**Background**
A group of carp fisheries hires out radio-controlled bait boats to its anglers and repairs them in its own lakeside workshops. It needs a new fishing bait boat with satellite positioning and an echo sounder, which carries bait and two hook rigs to a chosen spot, drops them and comes back.

**Goals**
- Carry 4 kg of bait as two loads of 2 kg, each dropped by itself. Boilies of up to 20 mm fall out unaided, and the bait stays dry in still water.
- Release each of two hook rigs by itself.
- Make 1 m/s with full load, and turn within a 1.5 m circle.
- Run for 2 hours of baiting trips, with the drive on for 60 % of the time.
- Reach a stored spot within 3 m, read depths from 2 to 30 m, and obey the handset at 500 m.

**Constraints**
- Folded for transport, the boat fits a bag of 700 x 420 x 270 mm.
- It weighs at most 10 kg with batteries and without bait, and can be lifted by one hand with its bait aboard.
- It runs on 12 V, with at most 60 W for the drive, from the sealed lead blocks that the fisheries already charge: 5 Ah, 1.75 kg, 90 x 70 mm and 107 mm high over the tabs.
- The 12 mm test finger must not reach a turning blade.
- It works in fresh water, weed and rain from 0 to 35 °C, and is stored down to -10 °C.
- A workshop changes batteries, propellers and motors with hand tools, without cutting a glued joint.
- Volume is 3,000 boats a year.
- The maker has moulding, machining, sheet metal and electronics assembly, with outside suppliers for rubber, castings, springs, cut foam, finishing and standard parts.

# The design

## What the boat must float, lift and push

I expect 9.0 kg with batteries: 8.85 kg of pieces and 0.15 kg of leads. With 4 kg of bait that is 13.0 kg, so the hull must displace 13.0 litres and the handle must lift 13.0 x 9.81 = 128 N; I use 130 N. Each bait door carries 2 kg, or 20 N. Drag at 1 m/s is an estimate still to be tested: 5.3 N empty, 6.2 to 6.4 N laden.

## Keeping the bait above the water

| Choice | Taken | Rejected, and why |
|---|---|---|
| Hull | Two hulls, with the bait doors in the tunnel roof | One hull of 700 x 420 mm has about 0.2 m² of waterplane and draws 65 mm, so bottom doors lie 65 mm under water |
| Steering | Two fixed propellers, 224 mm apart | One propeller and a rudder: it turns only while under way |
| Door release | Permanent magnets, cancelled by a pulse | A servo on the hinge must hold the bait's 0.46 N m through a turning seal for the whole trip |
| Hopper | Bait enters the throat from one side | A funnel: two walls closing on a gap under two 20 mm baits wide can arch |
| Shells | Injection moulded | Thermoformed: one sheet cannot form the bosses, pockets and battery guides |

The boat is 635 mm long and 374 mm wide. The tunnel roof lies 138 mm above the keels, and the hulls displace about 13.9 litres up to it. I estimate a draught of 131 mm at full load, with the doors' tops at least 4 mm clear of the water and the shell seam 27 mm.

## Two bays that empty

Each bay holds about 3.1 litres: 1.9 above deck level, 0.95 below it, and 0.3 in floor and throat. That is 2 kg of boilies at 0.64 kg a litre; coamings 22 mm lower would hold 2.5 litres, or 1.6 kg. Bait of 0.8 kg a litre goes in only up to the tops of two ribs in each bay, which mark 2.5 litres. Filled to the brim with it, the boat would weigh 14 kg and sink to its doors. The throat is 36.6 mm wide and widens downward. A hood on the divider carries the load above it, so bait rolls in over a 15 degree floor.

Two 60 N magnets hold each door, 23 mm from its hinge: 2 x 60 x 23 = 2,760 N mm. Against them work the bait, 20 x 23 = 460 N mm, and two spring plungers, 2 x 7 x 35 = 490 N mm. The margin is 2.9. Released magnets keep about 83 N mm, so the plungers open even an empty door. The angler pushes it shut. The magnets' steel plates rock on O-rings, so they lie flat when the leaf sags.

Wet nylon swells, so each door has 2.4 mm of end float. The 325 mm steel rod also has 2.4 mm, against about 0.6 mm that the shell shrinks past it over 30 °C.

## Drives that can be taken apart

A 12 V, 36 mm can motor turns each 47.5 mm propeller directly. It idles at 4,500 rpm and stalls at 0.19 N m; at the estimated load of 0.0538 N m it runs at 4,500 x (1 - 0.0538/0.19) = 3,230 rpm. That load is only 2% under the rated 0.055 N m, so torque and heat must be measured. At stall the 1.5 mm drive pin sees 190/4 = 48 N in each shear plane, or 27 MPa.

The 4 mm shaft runs in two bronze bushes, 29.5 mm between centres, in a stern tube that screws against an O-ring. Thrust goes through washers into the tube. They leave the shaft 0.1 mm of float ahead and 0.2 mm astern, and the coupling has 0.5 mm, so the motor carries none.

The intake slots are 6 mm wide. The outlet bars leave 11.0 mm between them and 11.7 mm beside them.

## Rigs, handle and batteries

A solenoid draws a pin out of a fork, and the loop of line slips off. It gives 6 N warm on 10.5 V, against up to 3 N of seal and line and a spring that rises from 1.5 to 2.6 N over the stroke. A silicone diaphragm moves with the pin, so nothing slides in a seal.

The handle's grip is a channel, 24 x 18 mm with 3 mm walls. Lifted at mid-span it bends with 130 x 415/4 = 13,500 N mm, which gives about 12 MPa. Its pivots stand 57 mm above the deck, so that the grip swings clear of the coamings.

One battery would last about half as long as required. Two in parallel stand low in the hulls, ahead of the hopper's middle, to trim the boat.

## What 3,000 a year allows

| Pieces | Material | Process |
|---|---|---|
| Hull, deck, grilles, outlet guards, battery lids, transducer housing, face and tabs | ABS | Injection moulded |
| Doors, hinge fittings, propellers, motor brackets, handle and brackets, latches, solenoid cradles | PA6-GF30 | Injection moulded |
| Coupling crosses, rig forks, rig buttons | Acetal | Injection moulded |
| Lamp lenses | PC | Injection moulded |
| Bumper; rig boots | EPDM; silicone | Press moulded |
| Shell and hopper gaskets, lid seals, battery pads | Closed-cell foam | Die-cut |
| Stern tubes; coupling hubs | Brass C360 | Turned; turned and milled |
| Propeller shafts | Stainless 316 | Turned, milled, drilled, ground |
| Rig pins | Stainless 303 | Turned |
| Door plates | Stainless 430 | Stamped, drilled |
| Hinge rods; rig springs | Stainless 304 | Sawn; coiled |
| Three circuit boards | FR4 | Etched, soldered |

Moulding asks for draft on every boss and wall. Slides form the stern tubes' seats in the hull and the outlet's bore in the grille. The two shells shrink unlike, so their screws pass slots under washers. Left and right propellers need their own moulds; one door and one hinge fitting serve both sides.

Bought in are motors, heat sinks, magnets, solenoids, plungers, bushes, seals, batteries, switch, radio, antenna, connectors and fasteners.

## Leads, plugs and the compass

Each battery feeds a 6.3 A slow fuse, then the main switch and the main board ahead of the hopper. Motor leads run in clips along the hulls. Deck wiring ends in one 20-way plug, mated through the starboard hatch. The compass sits in the bow, more than 100 mm from the door magnets. The sonar board lies above its transducer in the port hull.

## Building and opening it

Stern tubes, shafts and motors go in first, then transducer, magnets, doors, boards and harness. The deck is fitted out separately and lowered onto its gaskets. Eleven rim screws and six in the bays hold it. Grilles, batteries, lids and handle follow.

For a propeller, undo four screws, slide the grille aft and remove one nut. For a motor, unplug batteries and deck, undo the 17 screws, lift the deck and free the bracket's four screws. For a battery, raise the handle and turn two latches.

## Check against the brief

- **Two loads of 2 kg:** met for bait of 0.8 kg a litre, filled to the mark at 2.5 litres. Boilies are lighter: 2 kg of them take 2/0.64 = 3.1 litres, which a bay just holds. The 0.64 kg a litre is a guess, so for boilies this isn't shown: a litre must still be weighed, and lighter ones need larger bays.
- **20 mm boilies:** to be tested. Baits of 22 to 24 mm may bridge now and then.
- **Dry bait:** to be tested; only 4 mm of clearance by estimate. The height of the coamings has already cost nearly 1 mm (about 0.1 kg on 0.13 m² of waterplane). The doors' ribs dip at 4 kg. If bait gets wet, the tunnel roof must rise.
- **Separate rig releases:** to be tested. Each has its own solenoid, but the margin is thin when warm: 6 N against at most 2.6 N of spring and 3 N of seal and line. A stronger solenoid or softer spring must widen it.
- **1 m/s laden:** not shown, as the estimates leave only 0.1 to 0.3 N; empty, the boat should make it. Two 46 mm propellers would give about 6.1 N at 3,340 rpm and 0.049 N m each, against 6.2 to 6.4 N of drag. At 47.5 mm and in the same form they give 6.1 x (47.5/46)⁴ x (3,230/3,340)² = 6.5 N, and take 0.049 x (47.5/46)⁵ x (3,230/3,340)² = 0.054 N m each. That is too much for motors rated for 0.05 N m, so I take dearer ones, rated for 0.055 N m at 2.5 A. The drag must still be measured by towing; above 6.5 N the hull must become slimmer or lighter.
- **1.5 m turning circle:** to be tested.
- **2 hours:** not shown. In mild weather I get 1.3/0.6 = 2.2 hours, without what boards, sonar and lamps draw while the drive rests. At unbroken full thrust it is 1.3 hours. Near 0 °C lead batteries lose about a fifth of their capacity, which would leave 1.7 hours. So below 15 °C the main board holds the empty boat to 3 A instead of 5 A on its way back, which makes it slower: 1.7 x 5/4 = 2.1 hours. Both this and the 2.2 hours are close to the need, and must be timed on the water; if short, the return needs less current in all weather.
- **3 m position, 2 to 30 m depth, 500 m radio:** to be tested.
- **Bag:** met, 635 x 374 x 263.5 mm in 700 x 420 x 270 mm. The front grille screws' heads stand 1.5 mm below the keels, so they take scrapes ashore; they must be sunk.
- **Mass:** met, 9.0 kg of 10 kg.
- **One-hand lift:** to be tested. The grip sees only 12 MPa at 130 N, but the 3 mm deck under the brackets is not worked out, and the tall brackets pry at it when the boat swings. That sum must come before release.
- **12 V, 60 W:** not shown while running: up to 2 x 2.5 A x 12 V = 60 W, and a charged battery gives over 12 V. Missed at stall: a motor stopped by weed draws 7.5 A, or 90 W, until the main board cuts it off. The board must cap the drive at 60 W, which isn't in the model yet.
- **Test finger:** not shown. The widest gap is 11.7 mm, but a light push can spread the 1.4 mm bars by 0.3 mm. They must be thicker or closer.
- **Water, weed, rain, 0 to 35 °C, storage at -10 °C:** to be tested.
- **Repairs:** met for batteries, propellers and motors, with hand tools and no glued joint cut. The door magnets are bedded in sealant and are slower to change.
- **3,000 a year:** suits these processes; not costed.

I won't release the boat before a litre of boilies has been weighed, the laden hull towed, the deck under the handle worked out, the outlet bars made thicker or closer, and the drive capped at 60 W.

design.py (build123d, millimetres) builds the pieces and their assembly, and ends with product, the parts list, where each made piece names the folder of its shop programs. Its other words: bodies: what moves as one, the first standing still; joins: how the copies of a body hold; joints: a tree, each at 0 in the pose drawn; after: joints that move first; holds_by: the pair that keeps a setting, or hand, or load; loose: taken away before the rest moves; stops: copies that meet at the end of a range; followers: pushed along until they touch; springs: their two ends; cables: drawn only; order: each copy with the way it comes from, and how far; show: about six seconds of the product at work; bends: pressed aside as the other moves; in_place: wound, tied or threaded where it sits; carries: the load of its use; yearly: how many are made in a year; spec: the ratings, loads, sizes and flows of such a product; drives: what moves each axis; tools: tool points with their payload; balances: it walks, flies, swims or balances. Part 1 of 3:

FILE: design.py
"""Catamaran bait boat with two ducted propellers, two hopper doors, two rig releases, GPS and sonar.

Pieces are drawn in the boat's frame: X forward from the outlets, Y to port, Z up from the keels.

Handle and antenna are folded."""
import functools
import math

from build123d import *


# Shells
LENGTH, HALF_BEAM, HEIGHT, WALL = 635, 187, 262, 3
RIM_AFT = 8
RIM_ARCS = [(200, 18), (500, 30), (240, 48), (190, 70)]  # radius, and heading at its end; one more arc closes the bow
# With its full load the boat draws 131 and trims 1 degree by the stern: the doors' tops stand 4 or more above the water, and the seam 27
BOTTOM_Z, STEP_Z, ROOF_Z, FLANGE_Z, SEAM_Z = 5, 26, 138, 159, 162  # heights
FLANGE_INSET, FLANGE_LEAD, LEAD_IN, TRAY_INSET, TRAY_FLARE, TRAY_RAKE, TRAY_R = 5.2, 0.5, 1, 13.5, 0.5, 6, 5
FOREROOF_X, FOREROOF_ANGLE, FOREROOF_R = 580, 9, 80
FLOAT_INSET, FLOAT_RAKE, FLOAT_AFT = (18.5, 15), (15, 9), (25.5, 23)  # at the bottom, at the top
TUNNEL_HALF, TUNNEL_FLARE_X, TUNNEL_FLARE_R = (55, 51), 370, 1100
BILGE_R, RAMP_X, RAMP_ANGLE, RAMP_R = 5, 483, 58, 7
KEEL_TIP_X = {1: 385, -1: 420}  # port, starboard
KEEL_ROWS = [(220, 7.5), (126, 48.5)]  # X and half width of the flare
KEEL_TIP_HALF, KEEL_SLOPE, GATE_X = 3, 0.5, 300
RIM_SCREW_INSET, RIM_SCREW_X, RIM_SCREW_HEADING, RIM_PAD_T = 9.3, (25, 171, 327), 24.5, 0.8
SHELL_SLOT = (4, 3.4)  # lets the two shells shrink unlike
SHELL_WASHER = (3.2, 8, 0.8)  # bore, outside, thickness; it bridges that slot
TRANSOM_SCREW_Y = 76
SEAL_INSET, GASKET_T, GASKET_SET, HOPPER_GASKET_SET = (12.7, 16.7), 4, 2.8, 2.5  # closed-cell foam

# Deck
BUMPER_T, SKIRT_T, SKIRT_Z, SKIRT_LEAN = 1.5, 2.5, (154, 172), 0.6
DECK_Z, CABIN_Z = 196, 214
SHOULDER_ROWS = [(SKIRT_Z[1], 2.1, 0, 10.1), (179, 5, 3, 11.5), (186, 12, 12, 13.5), (192, 25, 27, 17), (DECK_Z, 42, 45, 22)]  # Z, inset, rake, stern
CABIN_BASE, CABIN_TOP, CABIN_WAIST_X, CABIN_R = (50, 474, 553), (44, 478, 526), 496, 6  # half width, stern, nose
# Each bay holds 3.1 litres level, which is 2 kg of boilies at 0.64 kg a litre. Its throat is as wide as its door and widens downward; no wall converges on it.
# A hood on the divider keeps the load off the throat, so that the bait rolls in from one side and has no second wall to arch against
THROAT_L, THROAT_HALF, THROAT_R, THROAT_Z = 291, 37.6, 4, (ROOF_Z + 0.4, 149)
PAN_ROWS = [(159.5, 74, 380, 77.2, 12), (DECK_Z, 62, 443, 77.6, 14), (HEIGHT + 1, 61.3, 443.7, 78.3, 14.7)]  # Z, stern, bow, half width, corner
HOOD_Z, HOOD_HALF, HOOD_L, HOOD_ANGLE = 197, 29, 285, 31  # at its eaves
FILL_Z = 240  # up to here a bay holds 2.5 litres, which is 2 kg of bait at 0.8 kg a litre
COAMING_T, DIVIDER_T, DIVIDER_FOOT_T, SPIGOT_T, SPIGOT_ROOM = (3.5, 2.8), (4.4, 1.9), (1.8, 4), 1.8, 3.2
HOPPER_SEAL_HALF, HOPPER_SEAL_END, HOPPER_SEAL_W = 54, 15, 5.5
HOPPER_SCREW_X, HOPPER_SCREW_Y, HOPPER_SCREW_Z, HOPPER_SCREW_GRIP = (-115, 0, 115), 44.7, ROOF_Z + 8.5, 2.5
HANDLE_X, HANDLE_Z, HANDLE_LEG, HANDLE_GRIP, HANDLE_T, HANDLE_R = (45, 460), 253, 14, (85, 109), 18, (14, 36)  # pivots; inner and outer edge of the grip, and their corners
HANDLE_PIN, HANDLE_PIN_HEAD, HANDLE_PIN_HOLE, HANDLE_CLIP = (4, 22, 24), (7, 1.5), 4.15, (3.2, 7, 0.6)  # diameter, grip, length; DIN 6799 clip: groove, outside, thickness
HANDLE_SCREW_Y, HANDLE_BASE, HANDLE_CHEEK, HANDLE_REST_X, INSERT = 12, (23, 38), 3.6, (110, 408), (5.6, 8)  # the insert's hole and length
HATCH_X, HATCH_Z, HATCH_PLINTH, HATCH_OPENING = 298, 200, (202, 95), (152, 76)
SHELF_Z, SHELF_L, SHELF_NOTCH = 160, 54, (13, 14)
LID_SIZE, LID_T, LID_SPIGOT, LID_SEAL_T, LID_SEAL_SET, LID_RIB, LID_RAMP = (166, 88), 3.5, 16, 5, 3.3, (2, 1.9), (15, 2.2)  # rib: width, height; ramp: angle, rise
LATCH_X, LATCH_T, LATCH_REACH = 91.5, 4, 22
LATCH_PIVOT, LATCH_RING, LATCH_RING_SET = 6, 1.5, 1.2
POD_LENGTH, POD_WIDTH, POD_HEIGHT, LENS_Z, LENS_D, LENS_SEAT = 44, 28, 22, 10, 10, 1
PODS = [Location((x, side * y, DECK_Z), (0, 0, turn)) for x, y, turn in ((456, 98, 0), (34, 127, 180)) for side in (1, -1)]
SWITCH_AT, ANTENNA_AT, RADIO_AT, RADIO_SCREW_X = (130, -124), (100, 126), (156, 112), 18
PANEL_HOLE, SMA_HOLE, RADIO_Z = 12.2, 6.5, DECK_Z - 12  # M12 panel bush, SMA bulkhead socket
# Flanged sockets on the shelves: X, Y outboard of the hatch's middle, body, flange, screw pitch, height of the plug
BATTERY_SOCKET = (258, -5, (8.4, 16), (16, 34), 25, 18)  # Amass XT60E-M
DECK_SOCKET = (235, 0, (10, 43), (14, 62), 54, 20)  # 2 x 10 contacts at 4.2 pitch
FUSE_AT, SOCKET_FLANGE_T, SOCKET_TAIL = (260, 24), 3, 13

# Drives
DRIVE_Y, SHAFT_Z, BULKHEAD_X = 112, 31, 100
GRILLE_Z, GRILLE_FRONT_X, GRILLE_HALF, GRILLE_WALL, GRILLE_V = 2, 117, 57, 2.5, (30, 53)
OUTLET_R, OUTLET_BORE, TAB_T, TAB_CHAMFER, TAB_NOTCH = 28, 50.6, 2.5, 11, 3.5
GUARD_L, GUARD_WALL, GUARD_PITCH = 8, 1.4, 12.4  # keeps a 12 mm finger from the propeller
GUARD_LEDGE, GUARD_PLAY = 0.9, 0.15  # it is bonded against a ledge in the outlet
GRILLE_SCREWS, GRILLE_PAD_Z = [(110, 37.5), (35, 34.5)], 19
GRILLE_SIDE_X = BULKHEAD_X - 0.4  # the side walls end just short of the bulkhead, and lean with it
SLOT_W, SLOT_PITCH, BLIND_SLOTS = 6, 10, [(108.5, 0, 29), (102.5, 0, 29), (111, 24.5, 15), (107, 48, 6)]  # X, Y, length
SLOT_COLUMNS = [(0, 15, 94, 6), (17.5, 42.5, 98.5, 6), (45.5, 60, 95, 4)]  # from Y, to Y, first X, count
SHAFT_D, SHAFT_X, SHAFT_THREAD, DRIVE_PIN_X = 4, (12, 139), 10, 35
SHAFT_NECK_L, SHAFT_RAMP, FLAT_L, FLAT_AT = 14, 15, 12, 1.2  # the coupling end, flat and all, passes inside the seal's lip, and a cone opens the lip
TUBE_X, TUBE_D, TUBE_HEAD_D, TUBE_BORE, SEAL_SEAT = (83, 123), 10, 12, 7, (9, 4.5)
TUBE_SEAT_X, TUBE_NUT_X, TUBE_THREAD_X = 99.5, 103.5, (101.5, 111.5)  # the bulkhead's two faces, and the M12 x 1 thread
TUBE_HEX, TUBE_FLANGE_T, TUBE_NUT_H, TUBE_RING, TUBE_RING_SEAT = 18, 3, 6, (12, 1.5), (15.8, 1.15)
COLLAR, AHEAD_WASHER, SHAFT_FLOAT, COUPLING_FLOAT = (10, 6), (12, 1.5), 0.1, 0.5  # the shaft meets its thrust washers before the coupling closes
PROP_X, PROP_HUB, PROP_PITCH, PROP_BLADES = 20, (11, 16), 56.8, 3
BLADE_ROWS = [(3.5, 11, 2.4), (10.3, 17, 2), (16.5, 21.7, 1.7), (21.2, 17.6, 1.4), (23.45, 6.2, 1.1)]  # radius, chord, thickness
HUB_D, HUB_L, HUB_SLOT, HUB_SCREW_AT, HUB_X, HUB_BORE, CROSS_T = 13, 12, 3, 4.5, 125, 3.2, 2.5
MOTOR_X, MOTOR_D, MOTOR_L, MOTOR_PILOT, MOTOR_HOLES, MOTOR_SHAFT = 160, 36, 57, 13, 25, (3.175, 17)  # 555 can motor
BRACKET_Z, BRACKET_X, BRACKET_HALF, BRACKET_SEAT, BRACKET_SCREWS = 16, 112, 24, 2.7, [(x, y) for x in (120, 141) for y in (-16, 16)]
BRIDGE_X, BRIDGE_T, BRACKET_SLOT, SINK_L, SINK_FINS = 115, 3.5, (146, 7.2), 40, 11  # slot: its end and half width

# Doors
DOOR_X, HINGE_Y, HINGE_DROP, ROD_D, ROD_L = 226.5, 42, 5, 3, 325  # the rod has end room, for the shell shrinks more in the cold
HINGE_Z = ROOF_Z - HINGE_DROP
DOOR_L, DOOR_GAP, DOOR_TOP, DOOR_T, KNUCKLE_R, DOOR_BAYS = 308, 0.5, 4.3, 2.3, 4, 8
DOOR_END_GAP, DOOR_DEPTH, TONGUE_DEPTH = 1.2, 8, 6  # the gap lets wet nylon swell
DOOR_RIBS_Y, DOOR_RIB_T, ROD_WINDOWS, ROD_WINDOW_L = (-41.5, -26, -13.5, -2.5), 1.4, (118.5, 148), 6
TONGUE_W, MAGNET_X, MAGNET_Y, PLATE_SCREW_Y = 31, 178, 19, 4.5
PLATE_D, PLATE_T, TONGUE_T, MAGNET_D, MAGNET_H, MAGNET_LEAD, MAGNET_PROUD = 22, 2.5, 2.8, 20, 20, 6.5, 0.4
PLATE_RING, PLATE_RING_SET, MAGNET_SLOT = (3, 1.5), 1.2, (6.1, 7.6)  # the slot passes a JST XH 2-pin plug
PLATE_Z = HINGE_DROP - MAGNET_PROUD - PLATE_T
PLATE_SLEEVE = (2.1, 3, TONGUE_T + PLATE_RING_SET)  # each screw is tightened on a sleeve, and ends 0.5 under the plate's face
# Two spring plungers press on each shut door with 7 N each: 500 N mm, where the released magnets keep 83 and the idle ones hold 2760
EJECTOR_AT, EJECTOR_BODY, EJECTOR_COLLAR, EJECTOR_PIN, EJECTOR_STROKE = (166, 7), (4, 10.7), (4.6, 0.9), (2.8, 6), 2.7
DOOR_FOOT, DOOR_FOOT_BAY = 10.2, 3
PIP_X, PIP_D, PIP_H = 157, 4, 2
FITTING_SCREW_X, FITTING_L, FITTING_W, FITTING_T, FITTING_GROOVE = 173.5, 29, 13, 3.5, 8.5

# Sonar
SONAR_AT, SONAR_SIZE, SONAR_WINDOW, SONAR_TAB, SONAR_SCREW_Y = (429.5, 106), (70, 46), (59, 28), (18, 9), 28
SONAR_EYE = (20, 7.6, 0.4)  # X, diameter and depth of the recess round the water contacts
SONAR_CONTACTS = [(SONAR_EYE[0] + x, 0) for x in (1.6, -1.6)]
SONAR_H, SONAR_WALL, SONAR_LEAD_X, PIEZO = 17, 2, -22, (24, 10)
BUNG_D, BUNG_L, BUNG_CORES = 12, 8, [(x, y) for x in (1.5, -1.5) for y in (1.5, -1.5)]  # its hole passes a JST XH 3-pin plug

# Rig releases
RIG_AT, RIG_STROKE, RIG_SCREW_Y, RIG_PIN, RIG_HOLE = (41, 70), 5, 21, (3, 29, 9), 23  # inboard of the outlets
FORK_H, FORK_BASE, FORK_JAW_Z, FORK_SLOT, FORK_THROAT, FORK_RING, FORK_RING_SET = 19, 3, 9, (12.5, 15.3), 4.5, (3, 1.5), 1.2
RIG_BUTTON, RIG_CLIP, RIG_CLIP_Z = (12, 30, 2.2), (2.3, 6, 0.6), 0.2  # DIN 6799 clip: groove, outside, thickness
BOOT_T, BOOT_FLANGE, BOOT_SET, BOOT_FOLD = 0.6, (30, 1.25), 1, (7.7, 2.9)  # the fold's radius about the pin, and its own
SPRING_D, SPRING_WIRE, SPRING_L, SPRING_FREE = 12.6, 0.6, 10, 17
RIG_NUT_H, RIG_COLLAR, RIG_WASHER_D, RIG_SEAL = 2.4, 3.4, 15, (3, 8, 1.5)  # the collar is the nut and a washer; the seal lies under each screw's head
# The solenoid starts with 9 N, and with 6 N when warm on 10.5 V, against 1.5 N of spring and up to 3 N of boot and line
SOLENOID_D, SOLENOID_L, SOLENOID_NOSE_D, SOLENOID_NOSE, PLUNGER_D, PLUNGER_IN, SOLENOID_NUT = 25, 38, 14, 8, 10, 18, (17, 3)
CRADLE_H = SOLENOID_NOSE + SPRING_L + RIG_COLLAR
RIG_GROOVE = [WALL + RIG_PIN[2] + RIG_CLIP_Z + z for z in (0, 0.7)]  # from the pin's threaded end

# Batteries and boards
BATTERY_AT, BATTERY_SIZE, BATTERY_PAD, BATTERY_PAD_SET = (325, 126), (90, 70, 101), (26, 40, 6), 4.8  # 12 V 5 Ah block
BATTERY_STRAP, BATTERY_POST_X = (20, 0.8, 75), 28  # width, thickness and rise of the loop over its middle
GUIDE_ROWS = [(6, 0.6), (58, 1.1), (81, 10)]  # Z, and the room that the ribs leave round the battery
FLOOR_Z = BOTTOM_Z + WALL
CLIP_X, CLIP_Z, CLIP_BASE, CLIP_BORE = (130, 250, 350), {"Hull": 102, "Deck": 154}, 2, 13
BOARD_T = 1.6
MAIN_AT, MAIN_SIZE, MAIN_HOLES = (482, 0, ROOF_Z + 12), (90, 116), [(x, y) for x in (-40, 0, 40) for y in (-39, 39)]
NAV_AT, NAV_SIZE, NAV_HOLES = (561, 0, ROOF_Z + 12), (44, 60), [(x, y) for x in (-17, 17) for y in (-25, 25)]
ECHO_AT, ECHO_SIZE, ECHO_HOLES = (446, 102, 36), (62, 52), [(-24, -10), (-24, 18), (12, 4)]
# Sockets with their plugs: size, and for each board reference, kind, x, y and turn; unturned, their pins lie along Y. Plugs of one kind carry the same.
XH_PLUGS = {2: "Two-pin plug", 3: "Three-pin plug", 4: "Four-pin plug", 6: "Six-pin plug", 16: "Sixteen-pin plug"}
PLUG_SIZES = {"VH2": (8.5, 7.9, 16), "XT30": (5.2, 10.2, 20), **{f"XH{pins}": (5.8, 2.5 * pins + 2.4, 10) for pins in XH_PLUGS}}
MAIN_PLUGS = {"J1": ("XT30", -38, 0, 0), "J2": ("VH2", -37, 24, 0), "J3": ("VH2", -37, -24, 0), "J8": ("XH16", 12, -51.5, 90), "J9": ("XH6", 39, 0, 0), "J10": ("XH4", 39, 22, 0)}
MAIN_PLUGS |= {f"J{4 + 2 * k + (side < 0)}": ("XH2", x, side * 51, 0) for k, x in enumerate((-28, -14)) for side in (1, -1)}
POWER_PINS = {"VH2": (3.96, 1.7), "XT30": (5, 1.8)}  # pitch, hole
NAV_PLUGS = {"J1": ("XH6", -17, 0, 0)}
ECHO_PLUGS = {"J1": ("XH4", 26, -10, 0), "J2": ("XH3", -25.5, 4, 0)}

# Tapping screws: clearance hole, and pilot at its floor
CLEAR, PILOT = {2.2: 2.4, 2.9: 3.2, 4.2: 4.5}, {2.2: 1.6, 2.9: 2.15, 4.2: 3.1}

STAND = Plane((0, 0, 0), x_dir=(0, 0, 1), z_dir=(0, 1, 0)).location
SIDES = (1, -1)
UP = (Align.CENTER, Align.CENTER, Align.MIN)
DOWN = (Align.CENTER, Align.CENTER, Align.MAX)
FAR = 800


def sin(a):
    return math.sin(math.radians(a))


def cos(a):
    return math.cos(math.radians(a))


def tan(a):
    return math.tan(math.radians(a))


def rim_arcs():
    """Centre, radius and the two headings of each arc of the rim's port side."""
    x, y, start, arcs = 0, HALF_BEAM, 0, []
    for radius, end in [*RIM_ARCS, (None, 90)]:
        radius = radius or y / cos(start)
        cx, cy = x - radius * sin(start), y - radius * cos(start)
        arcs.append((cx, cy, radius, start, end))
        x, y, start = cx + radius * sin(end), cy + radius * cos(end), end
    return [(cx + LENGTH - x, *rest) for cx, *rest in arcs]


def rim_point(heading, inset):
    cx, cy, radius, *_ = next(arc for arc in rim_arcs() if heading <= arc[4])
    return cx + (radius - inset) * sin(heading), cy + (radius - inset) * cos(heading)


def rim(z, inset, rake=0, stern=None, corner=3):
    """The rim's outline at height z, drawn in by inset, with its bow set back by rake."""
    stern, half = RIM_AFT + inset if stern is None else stern, HALF_BEAM - inset
    edges = [Edge.make_line((stern, corner - half, z), (stern, half - corner, z))]

    def on(heading, side):
        x, y = rim_point(heading, inset)
        return x - rake, side * y, z

    for side in SIDES:
        bulge = corner * (1 - cos(45))
        edges.append(Edge.make_three_point_arc((stern, side * (half - corner), z), (stern + bulge, side * (half - bulge), z), (stern + corner, side * half, z)))
        edges.append(Edge.make_line((stern + corner, side * half, z), on(0, side)))
        edges += [Edge.make_three_point_arc(on(a, side), on((a + b) / 2, side), on(b, side)) for *_, a, b in rim_arcs()[:-1]]
    last = RIM_ARCS[-1][1]
    edges.append(Edge.make_three_point_arc(on(last, 1), on(90, 1), on(last, -1)))
    return Face(Wire([edges[0], *edges[1:7], edges[-1], *edges[12:6:-1]]))


def outline(points, z=0, plane=Plane.XY):
    return Face(Wire.make_polygon([plane.from_local_coords((x, y, z)) for x, y in points]))


def mirrored(points):
    """A port half outline, closed by its starboard half."""
    return [*points, *[(x, -y) for x, y in reversed(points) if y]]


def panel(z, length, width, corner, x=0, y=0):
    face = Face.make_rect(length, width)
    return Pos(x, y, z) * face.fillet_2d(corner, face.vertices())


def ruled(*faces):
    return Solid.make_loft([face.outer_wire() for face in faces], ruled=True)


def post(d, z0, z1, draft=1):
    """A drafted round boss from its root at z0 to its tip at z1, where it is d across."""
    return Solid.make_cone(d / 2 + abs(z1 - z0) * tan(draft), d / 2, abs(z1 - z0), Plane((0, 0, z0), z_dir=(0, 0, z1 - z0)))


def pin(d, z0, z1):
    return Solid.make_cylinder(d / 2, abs(z1 - z0), Plane((0, 0, min(z0, z1))))


def pilot(screw, mouth, floor):
    """A cored pilot hole for a tapping screw."""
    return post(PILOT[screw], mouth, floor, 0.55)


def rod(d, x0, x1, y=0, z=0, d1=None):
    """A cylinder or cone along X."""
    plane = Plane((x0, y, z), x_dir=(0, 1, 0), z_dir=(x1 - x0, 0, 0))
    return Solid.make_cone(d / 2, d1 / 2, abs(x1 - x0), plane) if d1 else Solid.make_cylinder(d / 2, abs(x1 - x0), plane)


def rib(length, width, z0, z1, draft=1):
    """A drafted rib from its root at z0 to its tip at z1, where it is length by width."""
    grow = 2 * abs(z1 - z0) * tan(draft)
    return ruled(Pos(0, 0, z0) * Face.make_rect(length + grow, width + grow), Pos(0, 0, z1) * Face.make_rect(length, width))


def turned(points):
    """A profile of (radius, z) about Z."""
    return Solid.revolve(outline(points, plane=Plane.XZ), 360, Axis.Z)


def edges_above(part, z):
    return [edge for edge in part.edges() if edge.bounding_box().min.Z > z - 0.01]


def edges_below(part, z):
    return [edge for edge in part.edges() if edge.bounding_box().max.Z < z + 0.01]


RIM_SCREWS = [(*rim_point(90, RIM_SCREW_INSET), 0)]  # X, Y, and the way that points outboard
for side in SIDES:
    shoulder_x, shoulder_y = rim_point(RIM_SCREW_HEADING, RIM_SCREW_INSET)
    RIM_SCREWS += [(shoulder_x, side * shoulder_y, side * (90 - RIM_SCREW_HEADING)), (RIM_AFT + RIM_SCREW_INSET, side * TRANSOM_SCREW_Y, 180)]
    RIM_SCREWS += [(x, side * (HALF_BEAM - RIM_SCREW_INSET), side * 90) for x in RIM_SCREW_X]
RIM_PLACES = [Location((x, y, 0), (0, 0, way)) for x, y, way in RIM_SCREWS]
DRIVES = [Pos(0, side * DRIVE_Y) for side in SIDES]
DOORS = [Location((DOOR_X, side * HINGE_Y, HINGE_Z), (0, 0, 90 - 90 * side)) for side in SIDES]
MAGNETS = [Location((DOOR_X + end * MAGNET_X, side * MAGNET_Y, ROOF_Z - MAGNET_PROUD), (0, 0, 90 * side)) for side in SIDES for end in SIDES]
FITTINGS = [Location((DOOR_X + end * FITTING_SCREW_X, side * HINGE_Y, ROOF_Z), (0, 0, 90 - 90 * end)) for side in SIDES for end in SIDES]
EJECTORS = [Pos(DOOR_X + end * EJECTOR_AT[0], side * EJECTOR_AT[1], ROOF_Z) for side in SIDES for end in SIDES]
FITTING_BACK = DOOR_L / 2 + DOOR_END_GAP - FITTING_SCREW_X
HOPPER_SCREWS = [Pos(DOOR_X + x, side * HOPPER_SCREW_Y, HOPPER_SCREW_Z) for side in SIDES for x in HOPPER_SCREW_X]
HATCHES = [Pos(HATCH_X, side * BATTERY_AT[1]) for side in SIDES]
BATTERIES = [Pos(BATTERY_AT[0], side * BATTERY_AT[1]) for side in SIDES]
PAD_X = BATTERY_AT[0] + BATTERY_POST_X
LATCHES = [hatch * Location((end * LATCH_X, 0, 0), (0, 0, 90 + 90 * end)) for hatch in HATCHES for end in SIDES]
LID_Z = HATCH_Z + LID_SEAL_SET + LID_RIB[1]
PIVOT_Z = LID_Z + LID_T + LATCH_T + 0.1
RIGS = [Location((RIG_AT[0], side * RIG_AT[1], DECK_Z)) for side in SIDES]
RIG_SCREWS = [rig * Pos(0, side * RIG_SCREW_Y) for rig in RIGS for side in SIDES]
HANDLE_FEET = [Pos(x, 0, DECK_Z) for x in HANDLE_X]
HANDLE_SCREWS = [(x, side * HANDLE_SCREW_Y) for x in HANDLE_X for side in SIDES]
SOCKETS = [(socket, Pos(socket[0], side * (BATTERY_AT[1] + socket[1]), SHELF_Z)) for socket, side in ((BATTERY_SOCKET, 1), (BATTERY_SOCKET, -1), (DECK_SOCKET, -1))]
SOCKET_SCREWS = [at * Pos(0, side * socket[4] / 2) for socket, at in SOCKETS for side in SIDES]
NOTCH_AT = (HATCH_X - HATCH_OPENING[0] / 2 + SHELF_L, HATCH_OPENING[1] / 2 - BATTERY_AT[1] - SHELF_NOTCH[1] / 2 - 1.5)  # where the hull's loom comes up to the deck socket
FUSES = [Pos(FUSE_AT[0], side * (BATTERY_AT[1] + FUSE_AT[1]), SHELF_Z) for side in SIDES]
BOARD_BOSSES = [(x0 + x, y0 + y, z) for (x0, y0, z), holes in ((MAIN_AT, MAIN_HOLES), (NAV_AT, NAV_HOLES), (ECHO_AT, ECHO_HOLES)) for x, y in holes]


def tunnel_plan(z, half):
    nose = TUNNEL_FLARE_X + 260
    flare = lambda x, side: (x, side * (half + TUNNEL_FLARE_R - math.sqrt(TUNNEL_FLARE_R**2 - (x - TUNNEL_FLARE_X) ** 2)), z)
    with BuildLine() as plan:
        Polyline(flare(TUNNEL_FLARE_X, -1), (0, -half, z), (0, half, z), flare(TUNNEL_FLARE_X, 1))
        for side in SIDES:
            ThreePointArc(flare(TUNNEL_FLARE_X, side), flare((TUNNEL_FLARE_X + nose) / 2, side), flare(nose, side))
        Line(flare(nose, 1), flare(nose, -1))
    return Face(Wire(plan.edges()))


def rising(z, x, angle, off, radius=0):
    """All that lies above a floor at z that rises from x at an angle, drawn in by off."""
    z, x = z + off, x - off * tan(angle / 2)
    face = outline([(-10, z), (x, z), (x + 200 * cos(angle), z + 200 * sin(angle)), (-10, z + 200 * sin(angle))], -250, Plane.XZ)
    if radius:
        face = face.fillet_2d(radius - off, [face.vertices().sort_by_distance((x, 250, z))[0]])
    return Solid.extrude(face, (0, -500, 0))


def arch(x, z, radius):
    """The upper half of an outlet, with its sides leaning out down to z."""
    foot = radius / cos(2) + (SHAFT_Z - z) * tan(2)
    spring = [(x, side * radius * cos(2), SHAFT_Z + radius * sin(2)) for side in SIDES]
    with BuildLine() as line:
        ThreePointArc(spring[0], (x, 0, SHAFT_Z + radius), spring[1])
        Polyline(spring[1], (x, -foot, z), (x, foot, z), spring[0])
    return Face(Wire(line.edges()))


def ahead_of_wall(x):
    foot = x + BOTTOM_Z * tan(2)
    return Solid.extrude(outline([(foot, 0), (foot - 100 * tan(2), 100), (FAR, 100), (FAR, 0)], -250, Plane.XZ), (0, -500, 0))


def keel(side, off):
    def plan(z):
        grow = z * KEEL_SLOPE - off * 1.1
        tip, radius = KEEL_TIP_X[side] - KEEL_TIP_HALF, KEEL_TIP_HALF + grow
        rows = [(tip, radius)] + [(x, half + grow) for x, half in KEEL_ROWS]
        flanks = [(x, y, z) for x, y in mirrored([*rows, (GRILLE_FRONT_X + 0.4 + off - z * tan(2), rows[-1][1])])]
        nose = Edge.make_three_point_arc(flanks[-1], (tip + 0.9 * radius, 0, z), flanks[0])
        return Face(Wire([*Wire.make_polygon(flanks, close=False).edges(), nose]))

    flare = KEEL_ROWS[0][0]
    with BuildPart() as part:
        loft([plan(off), plan(BOTTOM_Z + off + 0.5)], ruled=True)
        extrude(outline([(flare, off), (GRILLE_FRONT_X - 5, off + GRILLE_Z), (GRILLE_FRONT_X - 5, -1), (flare, -1)], plane=Plane.XZ), amount=80, both=True, mode=Mode.SUBTRACT)
    return Pos(0, side * DRIVE_Y) * part.part


def oval(z, size, grow=0):
    return Pos(0, 0, z) * Face(Wire(Edge.make_ellipse(size[0] / 2 + grow, size[1] / 2 + grow)))


def float_top(off):
    return ROOF_Z + 4.5 + off * 0.7


def tunnel_rows(off):
    """Height and half width of the tunnel's wall, at its foot and its top."""
    return [(z, half + off) for z, half in zip((BOTTOM_Z - 2, float_top(off) + 1), TUNNEL_HALF)]


@functools.cache
def hull_form(off):
    """The lower shell's outside, or what lies off inside it: a shallow tray on two floats."""
    with BuildPart() as port:
        loft([rim(z, inset + off, rake, stern + off) for z, inset, rake, stern in zip((BOTTOM_Z - 1, float_top(off)), FLOAT_INSET, FLOAT_RAKE, FLOAT_AFT)], ruled=True)
        split(bisect_by=Plane.XZ, keep=Keep.BOTTOM)
        loft([tunnel_plan(*row) for row in tunnel_rows(off)], ruled=True, mode=Mode.SUBTRACT)
        add(rising(BOTTOM_Z, RAMP_X, RAMP_ANGLE, off, RAMP_R), mode=Mode.INTERSECT)
        step = Solid.make_box(130, 250, STEP_Z + off) + Solid.extrude(Pos(0, DRIVE_Y) * arch(0, STEP_Z - 1, OUTLET_R + 0.4 + off), (130, 0, 0))
        add(step - ahead_of_wall(BULKHEAD_X + off), mode=Mode.SUBTRACT)
        underside = [face for face in port.faces() if face.center().X > BULKHEAD_X + 50 and face.normal_at().Z < -0.5]
        fillet([edge for face in underside for edge in face.edges() if edge.bounding_box().size.X > 1], BILGE_R - off)
    with BuildPart() as tray:
        loft([rim(ROOF_Z - 1, TRAY_INSET + TRAY_FLARE + off, TRAY_RAKE, corner=TRAY_R + 1 - off), rim(SEAM_Z - 1 + off, TRAY_INSET + off, corner=TRAY_R + 1 - off)], ruled=True)
        add(rising(ROOF_Z, FOREROOF_X, FOREROOF_ANGLE, off, FOREROOF_R), mode=Mode.INTERSECT)
        underside = [face for face in tray.faces() if face.normal_at().Z < -0.9]
        fillet([edge for face in underside for edge in face.edges() if sum(edge in other.edges() for other in underside) == 1], TRAY_R - off)
    with BuildPart() as form:
        add([tray.part, port.part, port.part.mirror(Plane.XZ)])
        add([keel(side, off) for side in SIDES])
        with Locations(SONAR_AT):
            add(ruled(oval(BOTTOM_Z - 1, SONAR_SIZE, 0.55 + off), oval(SONAR_H + off, SONAR_SIZE, 0.25 + off)), mode=Mode.SUBTRACT)
    return form.part


def magnet_pocket(off):
    return post(MAGNET_D + 0.2 + 2 * off, off - 1, MAGNET_H + off, 0.7)


def hopper_plan(z, stern, bow, half, corner, off=0):
    return panel(z, bow - stern + 2 * off, 2 * (half + off), corner + off, (stern + bow) / 2)


def throat_row(z):
    """The hopper's throat at a height, as a row of its plan. Over the floor it is the core that forms the hood, and narrows to the eaves."""
    ledge = THROAT_Z[1]
    rise = (z - ledge) / (HOOD_Z - ledge)
    end, side = (rise * (THROAT_L - HOOD_L) / 2, rise * (THROAT_HALF - HOOD_HALF)) if z > ledge else 2 * [(z - ledge) * tan(0.6)]
    return z, DOOR_X - THROAT_L / 2 + end, DOOR_X + THROAT_L / 2 - end, THROAT_HALF - side, THROAT_R - min(end, 0)


def tube_seat(reach):
    """The spot face for a stern tube's flange, the recess of its O-ring, and its hole."""
    (ring_d, ring_depth), seat = TUBE_RING_SEAT, lambda d, x0, x1: rod(d, x0, x1, z=SHAFT_Z)
    return seat(TUBE_HEX / cos(30) + 0.7, TUBE_SEAT_X - reach, TUBE_SEAT_X) + seat(ring_d, TUBE_SEAT_X, TUBE_SEAT_X + ring_depth) + seat(TUBE_HEAD_D + 0.25, TUBE_SEAT_X, TUBE_NUT_X + 1)


def nut_pocket():
    """A flat pad inside the bulkhead, with two cheeks and a rest that hold the tube's nut in line and keep it from turning."""
    half, corner, middle = TUBE_HEX / 2, TUBE_HEX / 2 / cos(30), TUBE_NUT_X + 1.5
    with BuildPart() as pocket:
        extrude(arch(TUBE_NUT_X, SHAFT_Z - corner, corner + 0.6), amount=2.5, dir=(-1, 0, 0))
        with Locations((TUBE_NUT_X - 1, 0)):
            add(rib(2, 2 * corner + 2.4, FLOOR_Z - 1, SHAFT_Z - corner))
        with Locations(*[(middle, side * (half + 1.2)) for side in SIDES]):
            add(rib(7, 1.6, FLOOR_Z - 1, SHAFT_Z + 6, 0.55))
        with Locations((middle, 0)):
            add(rib(7, 2, FLOOR_Z - 1, SHAFT_Z - corner - 0.1))
    return pocket.part


def ejector_seat():
    """A blind hole that grips a spring plunger, with a counterbore for its collar."""
    (d, length), (collar_d, collar_t) = EJECTOR_BODY, EJECTOR_COLLAR
    return pin(d - 0.05, 0, length + 0.5) + pin(collar_d + 0.2, -1, collar_t)


def shell_slot(z0, z1):
    return Solid.extrude(panel(z0, *SHELL_SLOT, SHELL_SLOT[1] / 2 - 0.05), (0, 0, z1 - z0))


def battery_guides():
    """Eight ribs that box a battery in; their ramps reach out beyond the hatch, and lead it to its seat."""
    length, width, top = *BATTERY_SIZE[:2], GUIDE_ROWS[-1][0] - 1

    def ramp(half, reach):
        with BuildPart() as guide:
            extrude(outline([*[(half + room, z) for z, room in GUIDE_ROWS], (half + reach - 0.8, top + 1), (half + reach, GUIDE_ROWS[0][0])], plane=Plane.XZ), amount=2, both=True)
            add(rib(FAR, 1.2, FLOOR_Z - 1, top, 0.55), mode=Mode.INTERSECT)
        return guide.part

    ends = [Location((0, side * 26, 0), (0, 0, turn)) * ramp(length / 2, 15) for side in SIDES for turn in (0, 180)]
    return ends + [Location((end * 30, 0, 0), (0, 0, turn)) * ramp(width / 2, 37) for end in SIDES for turn in (90, -90)]


def make_hull():
    grille_screws = [drive * Pos(x, side * y, z) for drive in DRIVES for (x, y), z in zip(GRILLE_SCREWS, (BOTTOM_Z, STEP_Z)) for side in SIDES]
    bracket_screws = [drive * Pos(x, y) for drive in DRIVES for x, y in BRACKET_SCREWS]
    tab_screws = [Pos(SONAR_AT[0], SONAR_AT[1] + side * SONAR_SCREW_Y, BOTTOM_Z) for side in SIDES]
    with BuildPart() as room:
        add(hull_form(WALL))
        # Blind bosses over the screws that come from the water
        with Locations(*grille_screws, *FITTINGS):
            add(post(8, 1, 17), mode=Mode.SUBTRACT)
        with Locations(*tab_screws):
            add(post(6, 1, 9), mode=Mode.SUBTRACT)
        # Blind towers of the door ejectors
        with Locations(*EJECTORS):
            add(post(7.6, 1, EJECTOR_BODY[1] + 2.5), mode=Mode.SUBTRACT)
        # Bosses for the hopper, the motor brackets and the boards
        with Locations(*HOPPER_SCREWS):
            add(post(7, ROOF_Z + 1 - HOPPER_SCREW_Z, 0), mode=Mode.SUBTRACT)
        with Locations(*bracket_screws):
            add(post(6.5, GRILLE_Z, BRACKET_Z), mode=Mode.SUBTRACT)
        add([Pos(x, y) * post(6.5, (ROOF_Z if z > ROOF_Z else SONAR_H) + 1, z) for x, y, z in BOARD_BOSSES], mode=Mode.SUBTRACT)
        # Pockets of the stern tubes' nuts, saddles under the tubes, and the guides of the batteries
        with Locations(*DRIVES):
            add(nut_pocket(), mode=Mode.SUBTRACT)
        with Locations(*[drive * Pos(BRIDGE_X + BRIDGE_T / 2, 0) for drive in DRIVES]):
            add(rib(1.8, TUBE_D - 2, BOTTOM_Z, SHAFT_Z - TUBE_D / 2 - 0.05), mode=Mode.SUBTRACT)
        with Locations(*BATTERIES):
            add(battery_guides(), mode=Mode.SUBTRACT)
        # Collar for the bung of the transducer's lead
        add(Pos(SONAR_AT[0] + SONAR_LEAD_X, SONAR_AT[1]) * post(BUNG_D + 4, SONAR_H + 1, SONAR_H + BUNG_L), mode=Mode.SUBTRACT)
    with BuildPart() as hull:
        add(hull_form(0))
        loft([rim(FLANGE_Z, FLANGE_INSET), rim(SEAM_Z - FLANGE_LEAD, FLANGE_INSET), rim(SEAM_Z, FLANGE_INSET + FLANGE_LEAD)], ruled=True)
        add(room.part, mode=Mode.SUBTRACT)
        with Locations(*MAGNETS):
            add(magnet_pocket(WALL))
            add(magnet_pocket(0), mode=Mode.SUBTRACT)
        with Locations(*EJECTORS):
            add(ejector_seat(), mode=Mode.SUBTRACT)
        extrude(hopper_plan(*throat_row(ROOF_Z - 1), SPIGOT_ROOM), amount=WALL + 2, dir=(0, 0, 1), mode=Mode.SUBTRACT)
        # Pips between the tongues of the doors
        with Locations(*[(DOOR_X + end * PIP_X, 0, ROOF_Z) for end in SIDES]):
            add(post(PIP_D, 1, -PIP_H, 2))
        # Round seats of the rim screws' washers
        with Locations(*[(x, y) for x, y, _ in RIM_SCREWS]):
            add(pin(SHELL_WASHER[1], FLANGE_Z - RIM_PAD_T, FLANGE_Z + 1))
            add(shell_slot(FLANGE_Z - 2, SEAM_Z + 1), mode=Mode.SUBTRACT)
        with Locations(*DRIVES):
            add(tube_seat(2), mode=Mode.SUBTRACT)
        # Keys that clock the hinge fittings and close their grooves
        with Locations(*[fitting * Pos(FITTING_BACK + FITTING_GROOVE / 2) for fitting in FITTINGS]):
            add(rib(FITTING_GROOVE - 1.5, ROD_D - 0.1, 1, ROD_D / 2 + 0.1 - HINGE_DROP))
        with Locations(*grille_screws, *FITTINGS):
            add(pilot(4.2, -1, 14.5), mode=Mode.SUBTRACT)
        with Locations(*tab_screws):
            add(pilot(2.2, -1, 6.5), mode=Mode.SUBTRACT)
        with Locations(*bracket_screws):
            add(pilot(2.9, BRACKET_Z + 1, FLOOR_Z - 0.5), mode=Mode.SUBTRACT)
        with Locations(*HOPPER_SCREWS):
            add(pilot(2.9, 1, -6.9), mode=Mode.SUBTRACT)
        with Locations(*BOARD_BOSSES):
            add(pilot(2.9, 1, -8.8), mode=Mode.SUBTRACT)
        # Screw holes of the magnets, and the holes that pass their plugs and the transducer's
        with Locations(*MAGNETS):
            add([pin(3.3, MAGNET_H - 1, MAGNET_H + WALL + 1), Solid.extrude(panel(MAGNET_H - 1, *MAGNET_SLOT, 0.6, MAGNET_LEAD - 0.2), (0, 0, WALL + 2))], mode=Mode.SUBTRACT)
        add(Pos(SONAR_AT[0] + SONAR_LEAD_X, SONAR_AT[1]) * post(BUNG_D, SONAR_H - 1, SONAR_H + BUNG_L + 1, 0.55), mode=Mode.SUBTRACT)
        # Ring marks on the keels; a sprue stands in each
        with Locations(*[drive * Pos(GATE_X, 0) for drive in DRIVES]):
            add(pin(7, -1, 0.3) - pin(5, -1, 0.3), mode=Mode.SUBTRACT)
    return hull.part


def cabin_plan(z, half, stern, nose, corner):
    run = nose - CABIN_WAIST_X
    with BuildLine() as plan:
        FilletPolyline((CABIN_WAIST_X, -half, z), (stern, -half, z), (stern, half, z), (CABIN_WAIST_X, half, z), radius=corner)
        for side in SIDES:
            Bezier((CABIN_WAIST_X, side * half, z), (CABIN_WAIST_X + 0.55 * run, side * half, z), (nose, side * 0.5 * half, z), (nose, 0, z))
    return Face(Wire(plan.edges()))


def lamp_pod(off):
    """A fairing whose face looks along +X."""
    nose = POD_LENGTH - off * 1.7
    with BuildPart() as pod:
        loft([panel(-4, nose - off, POD_WIDTH - 2 * off, 6 - off, -(nose + off) / 2),
              panel(POD_HEIGHT - off, 18 - 2 * off, POD_WIDTH - 5 - 2 * off, 6 - off, -10.2)], ruled=True)
        fillet(edges_above(pod, POD_HEIGHT - off), 4 - off)
    return pod.part


@functools.cache
def deck_form(off):
    """The deck's outside, or what lies off inside it: skirt, shoulder, cabin, hatch plinths and lamp pods."""
    thin, count = off * SKIRT_T / WALL, len(SHOULDER_ROWS) - 1
    rows = [rim(z - off * sin(90 * k / count), inset + thin, rake, stern + thin + off * 0.3 * sin(180 * k / count), 5 + 2 * k * (1 + k / 4) - thin) for k, (z, inset, rake, stern) in enumerate(SHOULDER_ROWS)]
    with BuildPart() as cabin:
        loft([cabin_plan(z, half - off, stern + off, nose - off * run, 14 - off) for z, (half, stern, nose), run in ((DECK_Z - 4, CABIN_BASE, 1.6), (CABIN_Z - off, CABIN_TOP, 0.4))], ruled=True)
        fillet(edges_above(cabin, CABIN_Z - off), CABIN_R - off)
    with BuildPart() as plinth:
        loft([panel(z, HATCH_PLINTH[0] + 2 * grow, HATCH_PLINTH[1] + 2 * grow, 22 + grow) for z, grow in ((DECK_Z - 30, 3.4 - off), (HATCH_Z - off, 1 - off))], ruled=True)
    with BuildPart() as form:
        loft([rim(SKIRT_Z[0] - off, BUMPER_T + thin, corner=5 - thin), rows[0]], ruled=True)
        loft(rows)
        add(cabin.part)
        with Locations(*HATCHES):
            add(plinth.part)
        with Locations(*PODS):
            add(lamp_pod(off * 0.8))
    return form.part


def pan_form(off):
    """The hopper's room over its throat, or the outside of its floor and walls under the deck."""
    rows = [throat_row(THROAT_Z[1]), *(PAN_ROWS[:-1] if off else PAN_ROWS)]
    return ruled(*[hopper_plan(z - off * 0.75, *rest, off) for z, *rest in rows])


def hood_core(off):
    """What rises through the throat to the hood's underside, or to off above it."""
    ridge = HOOD_Z + HOOD_HALF * tan(HOOD_ANGLE) + off / cos(HOOD_ANGLE)
    gable = outline([(0, ridge), (ridge / tan(HOOD_ANGLE), 0), (-ridge / tan(HOOD_ANGLE), 0)], plane=Plane.YZ)
    return ruled(*[hopper_plan(*throat_row(z)) for z in (ROOF_Z - 1, THROAT_Z[1], HEIGHT)]) & Solid.extrude(gable, (LENGTH, 0, 0))


def divider(thickness):
    """The wall between the bays, by its thickness at the throat and at the brim."""
    return ruled(*[Pos(LENGTH / 2, 0, z) * Face.make_rect(LENGTH, t) for z, t in zip((ROOF_Z - 2, HEIGHT - 0.5), thickness)])


def hopper_ring(z, grow):
    return panel(z, THROAT_L + 2 * (HOPPER_SEAL_END + grow), 2 * (HOPPER_SEAL_HALF + grow), 14 + grow, DOOR_X)


def hopper_rib_rows(way):
    """Height and growth of the outer (1) or inner (-1) face of the rib that presses the hopper gasket."""
    foot, top = ROOF_Z + WALL + HOPPER_GASKET_SET, PAN_ROWS[0][0] + (15 if way > 0 else -4)
    return [(z, way * (0.8 + (z - foot) * tan(0.6)) - HOPPER_SEAL_W / 2) for z in (foot, top)]


def shelf_form(off):
    """The room over the shelf at the aft end of a hatch, grown by off; it is open toward the battery."""
    floor, top, end = SHELF_Z - off, HATCH_Z - 1 if off else HATCH_Z + 1, SHELF_L - HATCH_OPENING[0] / 2
    lean = lambda z: off - (HATCH_Z + 1 - z) * tan(0.7)
    with BuildPart() as form:
        loft([panel(z, *(size + 2 * lean(z) for size in HATCH_OPENING), 7 + lean(z)) for z in (floor, top)], ruled=True)
        if off:
            split(bisect_by=Plane((end, 0, HATCH_Z), z_dir=(-1, 0, tan(1))))
    return form.part

def make_deck():
    under, seal, high = DECK_Z - WALL, SEAM_Z + GASKET_SET, HATCH_Z
    middle, skirt = sum(SEAL_INSET) / 2, BUMPER_T + SKIRT_T
    radio_screws = [(RADIO_AT[0] + end * RADIO_SCREW_X, RADIO_AT[1]) for end in SIDES]
    with BuildPart() as sealing_rib:
        loft([rim(seal, middle - 0.9, corner=5), rim(high, middle - 1.4, corner=5.5)], ruled=True)
        loft([rim(seal, middle + 0.9, corner=3.2), rim(high, middle + 1.4, corner=2.7)], ruled=True, mode=Mode.SUBTRACT)
        # Rim bosses bridge skirt and rib, and stop the gasket's squeeze
        with Locations(*RIM_PLACES):
            add([post(6.6, high, SEAM_Z, 0.6), Pos(3.5, 0) * rib(6.2, 1.6, high, seal + 1, 0.6), Pos(-2.7, 0) * rib(4.2, 4.2, high, seal + 1, 0.6)])
    with BuildPart() as room:
        add(deck_form(WALL))
        # Lead-in of the skirt
        loft([rim(SKIRT_Z[0] - 0.2, skirt - LEAD_IN, corner=3.5), rim(SKIRT_Z[0] + 2.5, skirt + 0.3, corner=2.2)], ruled=True)
        add(sealing_rib.part, mode=Mode.SUBTRACT)
        with Locations(*radio_screws):
            add(post(6.5, under + 1, RADIO_Z), mode=Mode.SUBTRACT)
    with BuildPart() as hopper:
        # The rib that presses the hopper gasket
        loft([hopper_ring(*row) for row in hopper_rib_rows(1)], ruled=True)
        loft([hopper_ring(*row) for row in hopper_rib_rows(-1)], ruled=True, mode=Mode.SUBTRACT)
        add(pan_form(WALL))
        # The spigot that carries the throat through the hull's roof
        loft([hopper_plan(*throat_row(z), off) for z, off in zip(THROAT_Z, (SPIGOT_T, WALL - 0.3))], ruled=True)
        # Its screws lie inside that rib, on the wet side
        with Locations(*HOPPER_SCREWS):
            add(post(12.6, 6, 0, 0.6))
        # Coaming, with the ribs on which the folded handle lies
        loft([hopper_plan(z, *PAN_ROWS[1][1:], off) for z, off in zip((under, HEIGHT), COAMING_T)], ruled=True)
        with Locations(*[(x, side * (HANDLE_GRIP[0] + 1)) for x in HANDLE_REST_X for side in SIDES]):
            add(rib(2, 14, DECK_Z - 1, HANDLE_Z - HANDLE_T / 2, 0.6))
    with BuildPart() as bays:
        add(pan_form(0))
        add([divider(DIVIDER_T), hood_core(WALL)], mode=Mode.SUBTRACT)
        add(hood_core(0) - divider(DIVIDER_FOOT_T))
        # Ribs on the end walls, whose tops are the fill marks for heavier bait
        with Locations(*[(x, side * 40) for x in PAN_ROWS[1][1:3] for side in SIDES]):
            add(rib(4, 2, DECK_Z - 12, FILL_Z, 0.6), mode=Mode.SUBTRACT)
    with BuildPart() as deck:
        add(deck_form(0))
        add(room.part, mode=Mode.SUBTRACT)
        add(hopper.part)
        add(bays.part, mode=Mode.SUBTRACT)
        with Locations(*HOPPER_SCREWS):
            add([post(SHELL_WASHER[1] + 0.8, 8, HOPPER_SCREW_GRIP, 0.6), shell_slot(-1, HOPPER_SCREW_GRIP + 1)], mode=Mode.SUBTRACT)
        # Hatches, each with a shelf for its sockets and its fuse
        with Locations(*HATCHES):
            add(shelf_form(WALL))
            add(shelf_form(0), mode=Mode.SUBTRACT)
        with Locations(*SOCKET_SCREWS):
            add(post(5, -1, -7.5))
            add(pilot(2.2, 1, -6), mode=Mode.SUBTRACT)
        add([at * Solid.extrude(panel(1, *(size + 0.4 for size in socket[2]), 0.3), (0, 0, -WALL - 2)) for socket, at in SOCKETS], mode=Mode.SUBTRACT)
        add([at * pin(PANEL_HOLE, -WALL - 1, 1) for at in FUSES], mode=Mode.SUBTRACT)
        add(Solid.extrude(panel(SHELF_Z + 1, 2 * SHELF_NOTCH[0], SHELF_NOTCH[1], 4, *NOTCH_AT), (0, 0, -WALL - 2)), mode=Mode.SUBTRACT)
        with Locations(*LATCHES):
            add([post(9, HATCH_Z - 1, LID_Z + LID_T), post(LATCH_PIVOT - 0.1, LID_Z + LID_T, PIVOT_Z, 0.6)])
            add(pilot(2.9, PIVOT_Z + 1, HATCH_Z), mode=Mode.SUBTRACT)
        with Locations(*PODS):
            add(rod(LENS_D + 3.4, -2, LENS_SEAT, z=LENS_Z, d1=LENS_D + 3))
            add(rod(LENS_D, -6, LENS_SEAT + 1, z=LENS_Z), mode=Mode.SUBTRACT)
        with Locations(*RIM_PLACES):
            add(pilot(2.9, SEAM_Z - 1, SEAM_Z + 10), mode=Mode.SUBTRACT)
        with Locations(*radio_screws):
            add(pilot(2.9, RADIO_Z - 1, under - 0.2), mode=Mode.SUBTRACT)
        holes = [(*SWITCH_AT, PANEL_HOLE), (*ANTENNA_AT, SMA_HOLE), *[(x, y, 4.4) for x, y in HANDLE_SCREWS]]
        holes += [(RIG_AT[0], side * RIG_AT[1] + y, d) for side in SIDES for y, d in ((0, RIG_HOLE), (RIG_SCREW_Y, CLEAR[2.9]), (-RIG_SCREW_Y, CLEAR[2.9]))]
        add([Pos(x, y) * pin(d, under - 1, DECK_Z + 1) for x, y, d in holes], mode=Mode.SUBTRACT)
    return deck.part


def make_bumper():
    low, high = SKIRT_Z
    with BuildPart() as bumper:
        loft([rim(low, 0), rim(high, SKIRT_LEAN)], ruled=True)
        loft([rim(low, BUMPER_T, stern=0), rim(high, BUMPER_T + SKIRT_LEAN, stern=0)], ruled=True, mode=Mode.SUBTRACT)
        split(bisect_by=Plane.YZ.offset(RIM_AFT + 7))
    return bumper.part


def make_shell_gasket():
    with BuildPart() as gasket:
        extrude(rim(0, SEAL_INSET[0], corner=6), amount=GASKET_T, dir=(0, 0, 1))
        extrude(rim(0, SEAL_INSET[1], corner=2), amount=GASKET_T, dir=(0, 0, 1), mode=Mode.SUBTRACT)
    return gasket.part


def make_hopper_gasket():
    with BuildPart() as gasket:
        extrude(hopper_ring(0, 0), amount=GASKET_T)
        extrude(hopper_ring(0, -HOPPER_SEAL_W), amount=GASKET_T, mode=Mode.SUBTRACT)
    return gasket.part


def grille_plan(z, off):
    """The intake box from above: its aft wall is a V that leads into the outlet."""
    lean = (z - STEP_Z) * tan(2) - off
    tip, shoulder = (x - lean * 1.08 for x in GRILLE_V)
    half = GRILLE_HALF + 0.8 + lean
    face = outline(mirrored([(tip, 0), (shoulder, half), (GRILLE_FRONT_X + off, half)]), z)
    return face.fillet_2d(14 - off, [face.vertices().sort_by(Axis.X)[0]])


def intake_box(off, top):
    with BuildPart() as box:
        loft([grille_plan(GRILLE_Z + off, off), grille_plan(top, off)], ruled=True)
        fillet(box.edges().filter_by(Axis.X).group_by(Axis.Z)[0], BILGE_R + 1 - off)
    return box.part


def grille_slots():
    """Five staggered columns of slots, which end at the V; the outer ones wrap round the bilge."""
    clear = [(GRILLE_V[0] + GRILLE_WALL + 3, 0), (GRILLE_V[1] + GRILLE_WALL + 4, GRILLE_HALF + 4), (FAR, GRILLE_HALF + 4)]
    with BuildPart() as slots:
        for y0, y1, first, count in SLOT_COLUMNS:
            middles, length = ([side * (y0 + y1) / 2 for side in SIDES], y1 - y0) if y0 else ([0], 2 * y1)
            with Locations(*[(first - k * SLOT_PITCH, y) for k in range(count) for y in middles]):
                add(rib(SLOT_W - 0.5, length - 0.5, GRILLE_Z - 1, GRILLE_Z + 14, 1.2))
        extrude(outline(mirrored(clear)), amount=STEP_Z, dir=(0, 0, 1), mode=Mode.INTERSECT)
    return slots.part


def outlet_d(x, ledge=0):
    """The outlet's bore, or with its ledge the guard's seat."""
    return OUTLET_BORE + 2 * ledge - (x - GUARD_L) * 0.02


def outlet_bore(start):
    cone = lambda x0, x1, ledge: rod(outlet_d(x0, ledge), x0, x1, z=SHAFT_Z, d1=outlet_d(x1, ledge))
    return cone(start, GUARD_L, GUARD_LEDGE) + cone(GUARD_L, GRILLE_V[1], 0)


def make_grille():
    tab_z, (pad_x, pad_y) = STEP_Z - TAB_T, GRILLE_SCREWS[1]
    half, front = GRILLE_HALF + 0.8, GRILLE_SIDE_X
    with BuildPart() as grille:
        add(intake_box(0, STEP_Z))
        # Trim tabs on both sides of the outlet, notched beside it
        extrude(outline(mirrored([(TAB_NOTCH, OUTLET_R - 0.5), (0, OUTLET_R + TAB_NOTCH), (0, half - TAB_CHAMFER), (TAB_CHAMFER, half), (GRILLE_V[1] + 1, half)]), tab_z), amount=TAB_T, dir=(0, 0, 1))
        # Outlet tube
        add(rod(2 * OUTLET_R, 0, GRILLE_V[1], z=SHAFT_Z) & Solid.make_box(100, 100, STEP_Z - 1, Plane((-1, -50, 0))))
        extrude(arch(0, STEP_Z - 1, OUTLET_R), amount=GRILLE_V[1], dir=(1, 0, 0))
        # Screw bosses, faired into the tube
        for side in SIDES:
            pad = lambda z, grow: outline([(pad_x, side * (pad_y + 4.5 + grow)), (4 - grow, side * (OUTLET_R - 3.5)), (pad_x, side * (OUTLET_R - 3.5))], z)
            loft([pad(tab_z - 1.2, 0), pad(tab_z + 1, 0.1)], ruled=True)
            add(Pos(pad_x, side * pad_y) * post(9.4, tab_z + 1, GRILLE_PAD_Z - 0.2))
        add(intake_box(GRILLE_WALL, 2 * SHAFT_Z + 5) - Solid.make_box(50, 200, BOTTOM_Z, Plane((BULKHEAD_X - 2, -100, 0))), mode=Mode.SUBTRACT)
        add(outlet_bore(-1), mode=Mode.SUBTRACT)
        # Ahead of the bulkhead only a lip is left, which lies on the hull's bottom
        extrude(outline([(front, BOTTOM_Z), (front - (STEP_Z + 1 - BOTTOM_Z) * tan(2), STEP_Z + 1), (FAR, STEP_Z + 1), (FAR, BOTTOM_Z)], plane=Plane.XZ), amount=half + 5, both=True, mode=Mode.SUBTRACT)
        add(grille_slots(), mode=Mode.SUBTRACT)
        with BuildSketch(Plane.XY.offset(GRILLE_Z)):
            for x, y, length in BLIND_SLOTS:
                with Locations(*{(x, side * y) for side in SIDES}):
                    Rectangle(2.4, length)
        extrude(amount=1.2, mode=Mode.SUBTRACT)
        with Locations(*[(x, side * y) for x, y in GRILLE_SCREWS for side in SIDES]):
            add(pin(CLEAR[4.2], 0, STEP_Z + 1), mode=Mode.SUBTRACT)
    return grille.part


def make_outlet_guard():
    aft, fore = (outlet_d(x, GUARD_LEDGE) / 2 - GUARD_PLAY for x in (0, GUARD_L))
    with BuildPart() as guard:
        with GridLocations(1, GUARD_PITCH, 1, 3):
            add(rib(2 * OUTLET_R, GUARD_WALL, GUARD_L, 0, 0.8))
        add(pin(2 * fore - 1, 0, GUARD_L), mode=Mode.INTERSECT)
        add(turned([(aft - GUARD_WALL + 0.1, 0), (aft, 0), (fore, GUARD_L), (fore - GUARD_WALL, GUARD_L)]))
    return guard.part


def blade_section(radius, chord, thick, spread=0, depth=0):
    """A blade's section at a radius along +X; with depth, what lies under its chord."""
    angle = math.degrees(math.atan(PROP_PITCH / (2 * math.pi * max(radius, 6))))
    y, z, middle, land = (chord / 2 + spread) * cos(angle), (chord / 2 + spread) * sin(angle), PROP_HUB[1] / 2 - 0.5, 0.4
    if depth:
        return Wire.make_polygon([(radius, y, middle + z), (radius, -y, middle - z), (radius, -y, -depth), (radius, y, -depth)])
    at = lambda along, up: (radius, along * y, middle + along * z + up)
    crown = thick / 2 / cos(angle)
    return Wire([Edge.make_spline([at(1, land), at(0, crown), at(-1, land)]), Edge.make_line(at(-1, land), at(-1, -land)),
                 Edge.make_spline([at(-1, -land), at(0, -crown), at(1, -land)]), Edge.make_line(at(1, -land), at(1, land))])


def make_right_propeller():
    d, length = PROP_HUB
    with BuildPart() as prop:
        add(turned([(0, 0), (d / 2 - 0.2, 0), (d / 2, length / 2), (d / 2 - 0.2, length), (0, length)]))
        with PolarLocations(0, PROP_BLADES):
            add(Solid.make_loft([blade_section(*row) for row in BLADE_ROWS]))
        add([post(SHAFT_D + 0.06, end, length / 2, 0.55) for end in (-1, length + 1)], mode=Mode.SUBTRACT)
        # Notch for the drive pin
        with Locations((0, 0, DRIVE_PIN_X - PROP_X - 0.75)):
            Box(8.4, 1.7, 3, align=UP, mode=Mode.SUBTRACT)
    return prop.part


def make_left_propeller():
    with BuildPart() as prop:
        add(mirror(make_right_propeller(), Plane.XZ, mode=Mode.PRIVATE))
    return prop.part


def make_shaft():
    length, r, neck = SHAFT_X[1] - SHAFT_X[0], SHAFT_D / 2, MOTOR_SHAFT[0] / 2
    step = length - SHAFT_NECK_L
    with BuildPart() as shaft:
        add(turned([(0, 0), (r, 0), (r, step - (r - neck) / tan(SHAFT_RAMP)), (neck, step), (neck, length), (0, length)]))
        chamfer(edges_below(shaft, 0) + edges_above(shaft, length), 0.3)
        with Locations((FLAT_AT, 0, length - FLAT_L)):
            Box(2, SHAFT_D, FLAT_L + 1, align=(Align.MIN, Align.CENTER, Align.MIN), mode=Mode.SUBTRACT)
        add(rod(1.55, -SHAFT_D, SHAFT_D, z=DRIVE_PIN_X - SHAFT_X[0]), mode=Mode.SUBTRACT)
    return shaft.part


def make_stern_tube():
    length, seat, thread_end = (x - TUBE_X[0] for x in (TUBE_X[1], TUBE_SEAT_X, TUBE_THREAD_X[1]))
    with BuildPart() as tube:
        Cylinder(TUBE_HEAD_D / 2, thread_end, align=UP)
        chamfer(edges_above(tube, thread_end), 0.6)
        Cylinder(TUBE_D / 2, length, align=UP)
        # The flange that presses the O-ring, and by which the tube is screwed into its nut
        with BuildSketch(Plane.XY.offset(seat)):
            RegularPolygon(TUBE_HEX / 2, 6, major_radius=False)
        extrude(amount=-TUBE_FLANGE_T)
        Cylinder(TUBE_BORE / 2, length, align=UP, mode=Mode.SUBTRACT)
        Cylinder(SEAL_SEAT[0] / 2, SEAL_SEAT[1], align=UP, mode=Mode.SUBTRACT)
        chamfer(edges_below(tube, 0) + edges_above(tube, length), 0.3)
    return tube.part


def make_coupling_hub():  # one shape for shaft and motor
    with BuildPart() as hub:
        Cylinder(HUB_D / 2, HUB_L, align=UP)
        Cylinder(HUB_BORE / 2, HUB_L, align=UP, mode=Mode.SUBTRACT)
        chamfer(edges_below(hub, 0), 0.3)
        with Locations((0, 0, HUB_L)):
            Box(HUB_SLOT + 0.05, HUB_D + 1, HUB_SLOT, align=DOWN, mode=Mode.SUBTRACT)
        add(rod(3, 0, HUB_D, z=HUB_SCREW_AT), mode=Mode.SUBTRACT)
    return hub.part
